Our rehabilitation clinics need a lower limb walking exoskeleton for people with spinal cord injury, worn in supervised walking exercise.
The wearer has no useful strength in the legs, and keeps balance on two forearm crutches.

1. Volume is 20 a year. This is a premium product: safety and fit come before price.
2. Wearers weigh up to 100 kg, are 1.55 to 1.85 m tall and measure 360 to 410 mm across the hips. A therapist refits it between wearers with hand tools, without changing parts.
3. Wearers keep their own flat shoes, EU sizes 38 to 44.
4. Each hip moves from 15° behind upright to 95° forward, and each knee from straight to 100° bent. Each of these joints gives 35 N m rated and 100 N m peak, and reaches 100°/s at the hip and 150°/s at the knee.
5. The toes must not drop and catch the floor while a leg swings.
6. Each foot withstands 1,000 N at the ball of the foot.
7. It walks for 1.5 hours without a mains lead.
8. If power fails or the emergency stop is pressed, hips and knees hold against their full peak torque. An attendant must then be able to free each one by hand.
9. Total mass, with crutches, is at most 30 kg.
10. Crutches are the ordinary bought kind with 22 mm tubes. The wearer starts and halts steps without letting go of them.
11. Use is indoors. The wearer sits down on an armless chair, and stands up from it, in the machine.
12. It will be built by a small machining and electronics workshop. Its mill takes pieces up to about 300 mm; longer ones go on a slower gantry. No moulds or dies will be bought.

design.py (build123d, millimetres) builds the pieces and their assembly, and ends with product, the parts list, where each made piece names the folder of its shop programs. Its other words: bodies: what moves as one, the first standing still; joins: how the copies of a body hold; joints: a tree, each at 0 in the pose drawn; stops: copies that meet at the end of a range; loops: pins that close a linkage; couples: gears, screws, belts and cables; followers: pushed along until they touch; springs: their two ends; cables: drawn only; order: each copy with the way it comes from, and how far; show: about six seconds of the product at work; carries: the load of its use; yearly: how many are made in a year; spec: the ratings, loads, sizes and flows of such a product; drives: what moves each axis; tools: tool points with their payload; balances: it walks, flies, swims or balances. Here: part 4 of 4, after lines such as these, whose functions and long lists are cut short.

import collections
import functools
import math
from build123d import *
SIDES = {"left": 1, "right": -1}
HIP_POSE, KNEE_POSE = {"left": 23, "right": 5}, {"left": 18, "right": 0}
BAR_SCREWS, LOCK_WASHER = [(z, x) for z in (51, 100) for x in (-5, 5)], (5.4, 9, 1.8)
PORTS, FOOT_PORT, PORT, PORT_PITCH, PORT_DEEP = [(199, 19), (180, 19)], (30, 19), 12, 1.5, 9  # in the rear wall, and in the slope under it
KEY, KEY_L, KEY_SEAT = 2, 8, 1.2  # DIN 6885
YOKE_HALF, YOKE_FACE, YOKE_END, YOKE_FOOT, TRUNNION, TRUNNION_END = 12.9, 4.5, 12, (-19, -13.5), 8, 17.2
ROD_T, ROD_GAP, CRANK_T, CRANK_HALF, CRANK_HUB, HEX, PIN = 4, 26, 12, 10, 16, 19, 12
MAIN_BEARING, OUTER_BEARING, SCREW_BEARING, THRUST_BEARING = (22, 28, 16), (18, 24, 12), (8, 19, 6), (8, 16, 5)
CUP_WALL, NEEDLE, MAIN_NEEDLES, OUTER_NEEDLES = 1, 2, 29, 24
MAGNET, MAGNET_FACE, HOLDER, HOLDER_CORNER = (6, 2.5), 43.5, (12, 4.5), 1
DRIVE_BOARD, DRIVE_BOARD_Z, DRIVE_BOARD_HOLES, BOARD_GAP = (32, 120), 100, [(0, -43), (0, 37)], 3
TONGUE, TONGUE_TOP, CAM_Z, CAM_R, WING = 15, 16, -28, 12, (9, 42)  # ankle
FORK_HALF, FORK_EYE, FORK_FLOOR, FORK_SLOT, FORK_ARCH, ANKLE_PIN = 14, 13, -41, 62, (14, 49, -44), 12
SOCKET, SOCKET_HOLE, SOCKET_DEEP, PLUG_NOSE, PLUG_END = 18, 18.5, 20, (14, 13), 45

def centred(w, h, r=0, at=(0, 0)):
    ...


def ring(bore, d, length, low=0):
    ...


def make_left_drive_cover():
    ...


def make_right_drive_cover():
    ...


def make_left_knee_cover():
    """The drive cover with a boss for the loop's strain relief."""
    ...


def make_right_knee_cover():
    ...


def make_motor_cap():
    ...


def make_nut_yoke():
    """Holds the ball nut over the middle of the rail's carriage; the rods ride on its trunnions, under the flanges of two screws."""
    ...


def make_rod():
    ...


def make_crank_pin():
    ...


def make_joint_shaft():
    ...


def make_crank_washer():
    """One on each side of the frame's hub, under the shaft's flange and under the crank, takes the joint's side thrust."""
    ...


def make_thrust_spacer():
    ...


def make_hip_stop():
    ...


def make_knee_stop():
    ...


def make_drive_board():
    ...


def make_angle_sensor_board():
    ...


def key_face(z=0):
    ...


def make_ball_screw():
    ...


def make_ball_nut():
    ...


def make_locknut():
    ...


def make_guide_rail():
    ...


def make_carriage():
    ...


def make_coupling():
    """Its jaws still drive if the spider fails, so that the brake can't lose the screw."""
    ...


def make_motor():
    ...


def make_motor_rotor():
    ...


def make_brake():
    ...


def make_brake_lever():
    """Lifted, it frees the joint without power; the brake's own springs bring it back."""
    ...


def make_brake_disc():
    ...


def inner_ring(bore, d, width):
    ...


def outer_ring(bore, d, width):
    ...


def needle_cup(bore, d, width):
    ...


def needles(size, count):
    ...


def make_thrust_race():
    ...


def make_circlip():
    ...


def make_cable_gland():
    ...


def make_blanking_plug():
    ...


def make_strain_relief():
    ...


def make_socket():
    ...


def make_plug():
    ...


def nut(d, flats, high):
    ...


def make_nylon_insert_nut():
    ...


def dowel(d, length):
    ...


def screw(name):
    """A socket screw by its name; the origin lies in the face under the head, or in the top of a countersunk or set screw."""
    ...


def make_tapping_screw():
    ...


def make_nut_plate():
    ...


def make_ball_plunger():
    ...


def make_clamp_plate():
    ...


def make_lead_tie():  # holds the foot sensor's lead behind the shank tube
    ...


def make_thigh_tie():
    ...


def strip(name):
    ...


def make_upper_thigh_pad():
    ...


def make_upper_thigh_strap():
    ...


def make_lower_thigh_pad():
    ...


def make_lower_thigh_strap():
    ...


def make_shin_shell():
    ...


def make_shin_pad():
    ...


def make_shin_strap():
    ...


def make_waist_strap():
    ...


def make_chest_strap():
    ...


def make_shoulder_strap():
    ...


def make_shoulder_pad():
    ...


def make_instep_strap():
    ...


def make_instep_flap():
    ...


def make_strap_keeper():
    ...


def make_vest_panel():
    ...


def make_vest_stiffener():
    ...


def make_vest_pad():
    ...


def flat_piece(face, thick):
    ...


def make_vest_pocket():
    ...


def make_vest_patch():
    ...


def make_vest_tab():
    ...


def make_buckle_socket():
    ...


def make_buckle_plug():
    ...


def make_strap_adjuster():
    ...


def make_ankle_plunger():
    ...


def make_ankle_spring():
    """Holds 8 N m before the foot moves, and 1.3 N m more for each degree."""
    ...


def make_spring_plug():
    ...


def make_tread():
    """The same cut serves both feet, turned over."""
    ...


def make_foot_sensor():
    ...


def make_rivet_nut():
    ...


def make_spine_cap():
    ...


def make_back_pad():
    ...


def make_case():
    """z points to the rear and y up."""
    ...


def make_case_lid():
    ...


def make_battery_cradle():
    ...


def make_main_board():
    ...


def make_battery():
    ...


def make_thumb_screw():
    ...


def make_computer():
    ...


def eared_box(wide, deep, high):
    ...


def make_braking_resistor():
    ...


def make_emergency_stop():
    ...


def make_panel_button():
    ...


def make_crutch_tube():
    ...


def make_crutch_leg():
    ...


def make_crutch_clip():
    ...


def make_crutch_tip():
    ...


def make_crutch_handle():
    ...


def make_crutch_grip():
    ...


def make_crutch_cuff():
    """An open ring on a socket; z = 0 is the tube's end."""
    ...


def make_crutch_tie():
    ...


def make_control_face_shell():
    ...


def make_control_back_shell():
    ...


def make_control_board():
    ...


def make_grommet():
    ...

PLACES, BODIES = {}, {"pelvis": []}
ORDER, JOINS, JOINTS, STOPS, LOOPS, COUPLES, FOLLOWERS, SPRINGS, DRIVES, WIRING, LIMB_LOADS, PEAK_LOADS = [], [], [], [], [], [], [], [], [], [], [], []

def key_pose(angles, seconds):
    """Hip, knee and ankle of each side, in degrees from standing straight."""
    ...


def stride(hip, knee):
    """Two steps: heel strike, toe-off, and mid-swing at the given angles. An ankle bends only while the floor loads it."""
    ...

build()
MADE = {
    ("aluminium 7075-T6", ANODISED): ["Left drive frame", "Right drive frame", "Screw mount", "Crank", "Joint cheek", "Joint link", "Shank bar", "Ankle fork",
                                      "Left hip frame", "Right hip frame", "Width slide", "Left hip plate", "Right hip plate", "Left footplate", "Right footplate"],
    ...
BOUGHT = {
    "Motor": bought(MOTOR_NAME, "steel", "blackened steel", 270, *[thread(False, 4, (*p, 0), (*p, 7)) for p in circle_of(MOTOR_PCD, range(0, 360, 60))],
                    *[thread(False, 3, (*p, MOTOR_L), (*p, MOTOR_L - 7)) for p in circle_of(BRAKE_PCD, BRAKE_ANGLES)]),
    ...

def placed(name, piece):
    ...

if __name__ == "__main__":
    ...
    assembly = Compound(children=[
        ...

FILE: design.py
        *placed("Nut yoke", make_nut_yoke()),  # Nut yoke
        *placed("Crank pin", make_crank_pin()),  # Crank pin
        *placed("Hip stop", make_hip_stop()),  # Hip stop
        *placed("Knee stop", make_knee_stop()),  # Knee stop
        *placed("Joint shaft", make_joint_shaft()),  # Joint shaft
        *placed("Crank washer", make_crank_washer()),  # Crank washer
        *placed("Thrust spacer", make_thrust_spacer()),  # Thrust spacer
        *placed("Rod", make_rod()),  # Rod
        *placed("Clamp plate", make_clamp_plate()),  # Clamp plate
        *placed("Nut plate", make_nut_plate()),  # Nut plate
        *placed("Ankle spring", make_ankle_spring()),  # Ankle spring
        *placed("Ankle plunger", make_ankle_plunger()),  # Ankle plunger
        *placed("Left drive cover", make_left_drive_cover()),  # Left drive cover
        *placed("Right drive cover", make_right_drive_cover()),  # Right drive cover
        *placed("Left knee cover", make_left_knee_cover()),  # Left knee cover
        *placed("Right knee cover", make_right_knee_cover()),  # Right knee cover
        *placed("Case lid", make_case_lid()),  # Case lid
        *placed("Motor cap", make_motor_cap()),  # Motor cap
        *placed("Case", make_case()),  # Case
        *placed("Battery cradle", make_battery_cradle()),  # Battery cradle
        *placed("Vest stiffener", make_vest_stiffener()),  # Vest stiffener
        *placed("Shin shell", make_shin_shell()),  # Shin shell
        *placed("Control face shell", make_control_face_shell()),  # Control face shell
        *placed("Control back shell", make_control_back_shell()),  # Control back shell
        *placed("Upper thigh pad", make_upper_thigh_pad()),  # Upper thigh pad
        *placed("Lower thigh pad", make_lower_thigh_pad()),  # Lower thigh pad
        *placed("Shin pad", make_shin_pad()),  # Shin pad
        *placed("Shoulder pad", make_shoulder_pad()),  # Shoulder pad
        *placed("Vest pad", make_vest_pad()),  # Vest pad
        *placed("Back pad", make_back_pad()),  # Back pad
        *placed("Upper thigh strap", make_upper_thigh_strap()),  # Upper thigh strap
        *placed("Lower thigh strap", make_lower_thigh_strap()),  # Lower thigh strap
        *placed("Shin strap", make_shin_strap()),  # Shin strap
        *placed("Instep strap", make_instep_strap()),  # Instep strap
        *placed("Instep flap", make_instep_flap()),  # Instep flap
        *placed("Waist strap", make_waist_strap()),  # Waist strap
        *placed("Chest strap", make_chest_strap()),  # Chest strap
        *placed("Shoulder strap", make_shoulder_strap()),  # Shoulder strap
        *placed("Vest panel", make_vest_panel()),  # Vest panel
        *placed("Vest pocket", make_vest_pocket()),  # Vest pocket
        *placed("Vest patch", make_vest_patch()),  # Vest patch
        *placed("Vest tab", make_vest_tab()),  # Vest tab
        *placed("Tread", make_tread()),  # Tread
        *placed("Drive board", make_drive_board()),  # Drive board
        *placed("Angle sensor board", make_angle_sensor_board()),  # Angle sensor board
        *placed("Main board", make_main_board()),  # Main board
        *placed("Control board", make_control_board()),  # Control board
        *placed("Motor", make_motor()),  # Motor
        *placed("Motor rotor", make_motor_rotor()),  # Motor rotor
        *placed("Brake", make_brake()),  # Brake
        *placed("Brake disc", make_brake_disc()),  # Brake disc
        *placed("Brake lever", make_brake_lever()),  # Brake lever
        *placed("Coupling", make_coupling()),  # Coupling
        *placed("Key", flat_piece(key_face(), KEY)),  # Key
        *placed("Ball screw", make_ball_screw()),  # Ball screw
        *placed("Ball nut", make_ball_nut()),  # Ball nut
        *placed("Guide rail", make_guide_rail()),  # Guide rail
        *placed("Carriage", make_carriage()),  # Carriage
        *placed("Thrust bearing race", make_thrust_race()),  # Thrust bearing race
        *placed("Thrust bearing washer", ring(*THRUST_BEARING[:2], 1.5)),  # Thrust bearing washer
        *placed("Bearing HK2216 cup", needle_cup(*MAIN_BEARING)),  # Bearing HK2216 cup
        *placed("Bearing HK2216 needles", needles(MAIN_BEARING, MAIN_NEEDLES)),  # Bearing HK2216 needles
        *placed("Bearing HK1812 cup", needle_cup(*OUTER_BEARING)),  # Bearing HK1812 cup
        *placed("Bearing HK1812 needles", needles(OUTER_BEARING, OUTER_NEEDLES)),  # Bearing HK1812 needles
        *placed("Bearing 698 outer ring", outer_ring(*SCREW_BEARING)),  # Bearing 698 outer ring
        *placed("Bearing 698 inner ring", inner_ring(*SCREW_BEARING)),  # Bearing 698 inner ring
        *placed("Pivot bush", ring(PIN, PIN + 2, CRANK_T)),  # Pivot bush
        *placed("Ankle bush", ring(ANKLE_PIN, ANKLE_PIN + 2, TONGUE)),  # Ankle bush
        *placed("Spring plug", make_spring_plug()),  # Spring plug
        *placed("Ball plunger", make_ball_plunger()),  # Ball plunger
        *placed("Rod bush", ring(TRUNNION, TRUNNION + 2, ROD_T)),  # Rod bush
        *placed("Circlip", make_circlip()),  # Circlip
        *placed("Locknut", make_locknut()),  # Locknut
        *placed("Lock washer", ring(*LOCK_WASHER)),  # Lock washer
        *placed("Rivet nut", make_rivet_nut()),  # Rivet nut
        *placed("Nylon insert nut", make_nylon_insert_nut()),  # Nylon insert nut
        *placed("Magnet", ring(0, *MAGNET)),  # Magnet
        *placed("Insert M3x6", ring(3, 4, 6, -6)),  # Insert M3x6
        *placed("Tapping screw 2.9x9.5", make_tapping_screw()),  # Tapping screw 2.9x9.5
        *placed("Board spacer", ring(3.2, 6, BOARD_GAP)),  # Board spacer
        *placed("Socket", make_socket()),  # Socket
        *placed("Plug", make_plug()),  # Plug
        *placed("Panel nut", nut(12, 14, 2.5)),  # Panel nut
        *placed("Socket nut", nut(SOCKET, 22, 3)),  # Socket nut
        *placed("Cable gland", make_cable_gland()),  # Cable gland
        *placed("Blanking plug", make_blanking_plug()),  # Blanking plug
        *placed("Strain relief", make_strain_relief()),  # Strain relief
        *placed("Gland nut", nut(PORT, 15, 3)),  # Gland nut
        *placed("Braking resistor", make_braking_resistor()),  # Braking resistor
        *placed("Spine cap", make_spine_cap()),  # Spine cap
        *placed("Battery", make_battery()),  # Battery
        *placed("Thumb screw", make_thumb_screw()),  # Thumb screw
        *placed("Computer", make_computer()),  # Computer
        *placed("Contactor", eared_box(32, 32, 32)),  # Contactor
        *placed("Fuse holder", eared_box(34, 18, 18)),  # Fuse holder
        *placed("Emergency stop", make_emergency_stop()),  # Emergency stop
        *placed("Emergency stop nut", ring(16, 20, 4)),  # Emergency stop nut
        *placed("Main switch", make_panel_button()),  # Main switch
        *placed("Push button", make_panel_button()),  # Push button
        *placed("Display", flat_piece(centred(27, 27, 1), 4)),  # Display
        *placed("Grommet", make_grommet()),  # Grommet
        *placed("Buckle socket", make_buckle_socket()),  # Buckle socket
        *placed("Buckle plug", make_buckle_plug()),  # Buckle plug
        *placed("Strap adjuster", make_strap_adjuster()),  # Strap adjuster
        *placed("Strap keeper", make_strap_keeper()),  # Strap keeper
        *placed("Upper thigh tape", strip("Upper thigh tape")),  # Upper thigh tape
        *placed("Lower thigh tape", strip("Lower thigh tape")),  # Lower thigh tape
        *placed("Shin tape", strip("Shin tape")),  # Shin tape
        *placed("Instep tape", strip("Instep tape")),  # Instep tape
        *placed("Foot sensor", make_foot_sensor()),  # Foot sensor
        *placed("Crutch tube", make_crutch_tube()),  # Crutch tube
        *placed("Crutch leg", make_crutch_leg()),  # Crutch leg
        *placed("Crutch clip", make_crutch_clip()),  # Crutch clip
        *placed("Crutch tip", make_crutch_tip()),  # Crutch tip
        *placed("Crutch handle", make_crutch_handle()),  # Crutch handle
        *placed("Crutch grip", make_crutch_grip()),  # Crutch grip
        *placed("Crutch cuff", make_crutch_cuff()),  # Crutch cuff
        *placed("Crutch tie", make_crutch_tie()),  # Crutch tie
        *placed("Lead tie", make_lead_tie()),  # Lead tie
        *placed("Thigh tie", make_thigh_tie()),  # Thigh tie
        *placed("Dowel 4x12", dowel(4, 12)),  # Dowel 4x12
        *placed("Dowel 5x12", dowel(5, 12)),  # Dowel 5x12
        *placed("Dowel 6x20", dowel(6, 20)),  # Dowel 6x20
        *placed("Dowel 12x28", dowel(12, 28)),  # Dowel 12x28
        *placed("Button screw M5x16", screw("Button screw M5x16")),  # Button screw M5x16
        *placed("Cap screw M3x10", screw("Cap screw M3x10")),  # Cap screw M3x10
        *placed("Countersunk screw M4x8", screw("Countersunk screw M4x8")),  # Countersunk screw M4x8
        *placed("Cap screw M3x8", screw("Cap screw M3x8")),  # Cap screw M3x8
        *placed("Cap screw M4x8", screw("Cap screw M4x8")),  # Cap screw M4x8
        *placed("Set screw M4x5", screw("Set screw M4x5")),  # Set screw M4x5
        *placed("Button screw M3x30", screw("Button screw M3x30")),  # Button screw M3x30
        *placed("Flanged screw M5x10", screw("Flanged screw M5x10")),  # Flanged screw M5x10
        *placed("Flanged screw M5x6", screw("Flanged screw M5x6")),  # Flanged screw M5x6
        *placed("Button screw M3x8", screw("Button screw M3x8")),  # Button screw M3x8
        *placed("Countersunk screw M5x12", screw("Countersunk screw M5x12")),  # Countersunk screw M5x12
        *placed("Countersunk screw M3x10", screw("Countersunk screw M3x10")),  # Countersunk screw M3x10
        *placed("Countersunk screw M5x20", screw("Countersunk screw M5x20")),  # Countersunk screw M5x20
        *placed("Cap screw M3x12", screw("Cap screw M3x12")),  # Cap screw M3x12
        *placed("Cap screw M5x16", screw("Cap screw M5x16")),  # Cap screw M5x16
        *placed("Countersunk screw M6x20", screw("Countersunk screw M6x20")),  # Countersunk screw M6x20
        *placed("Cap screw M6x16", screw("Cap screw M6x16")),  # Cap screw M6x16
        *placed("Button screw M6x20", screw("Button screw M6x20")),  # Button screw M6x20
        *placed("Button screw M8x60", screw("Button screw M8x60")),  # Button screw M8x60
        *placed("Button screw M6x16", screw("Button screw M6x16")),  # Button screw M6x16
        *placed("Cap screw M5x35", screw("Cap screw M5x35")),  # Cap screw M5x35
        *placed("Button screw M4x8", screw("Button screw M4x8")),  # Button screw M4x8
        *placed("Button screw M5x50", screw("Button screw M5x50")),  # Button screw M5x50
    ])

product = {
    "name": "Lower-limb walking exoskeleton",
    "yearly": 20,
    "pieces": {**{name: {"folder": name.lower().replace(" ", "_"), "material": material, "finish": finish} for (material, finish), names in MADE.items() for name in names}, **BOUGHT},
    "bodies": BODIES,
    "joins": JOINS,
    "joints": JOINTS,
    "stops": STOPS,
    "loops": LOOPS,
    "couples": COUPLES,
    "followers": FOLLOWERS,
    "springs": SPRINGS,
    "drives": DRIVES,
    "tools": LIMB_LOADS,
    # Battery rail: two packs, 25.2 V, 30 A rated and 60 A peak together, through the 40 A fuse to the contactor, and through the 3 A fuse to the main switch.
    # Drive rail: 25.2 V from the contactor over the main board, through a 25 A fuse for each leg and cores of 2 mm2; 15 A rated a leg, and held to 30 A peak by the drive boards.
    # Braking: the main board chops the drive rail into the 2.2 ohm resistor, 410 W at 30 V; sitting down returns about 200 W for two seconds.
    # Logic rails: 5 V 2 A for the computer and the crutch control, and 3.3 V 0.1 A, both made on the main board.
    # Release line: 25.2 V from the main switch over the stop's second contact and a 1 A fuse for each leg. It alone feeds the brake coils and the gate drivers, and no motor can feed it.
    # Main switch and emergency stop: open, they cut the contactor's coil and the release line, so that torque goes and the brakes close. Each brake has a hand release, and all straps open by hand.
    # Each leg: a 7 mm cable with drive rail, release line and CAN from the case to the hip drive, and the 7 mm loop from there to the knee drive; their cores end in keyed plugs on the drive boards.
    # Each motor (9.1 A, 23 A peak) with its Hall sensors and encoder: three half bridges on its drive board, each with a shunt read both ways to 40 A; 4 mm and 2 mm cables.
    # Each brake (24 V, 0.3 A): a low-side switch on its drive board, a pair of wires. Each angle sensor: I2C on that board, 1.5 mm flat cable.
    # Each foot sensor: two analogue inputs of the knee's drive board, 3 mm lead down the shank.
    # Crutch buttons and display: the control board, which reaches the main board by the 8 mm lead with 5 V and CAN.
    # On each board, sockets with unlike pins differ in series or pin count, so that no lead fits a wrong one.
    "cables": WIRING,
    "order": ORDER,
    "show": [*stride(44, 72), *stride(58, 80), key_pose({side: (HIP_POSE[side], KNEE_POSE[side], 0) for side in SIDES}, 0.6)],
    "carries": [{"on": ["Right footplate-1"], "newtons": 1000}],
    "balances": True,  # it walks, but its wearer balances it on the crutches; empty, it doesn't stand and is kept on a chair
    "spec": {"grams": 26800, "volts": 25.2, "watts": 150, "run_hours": 1.5, "loads": PEAK_LOADS}}
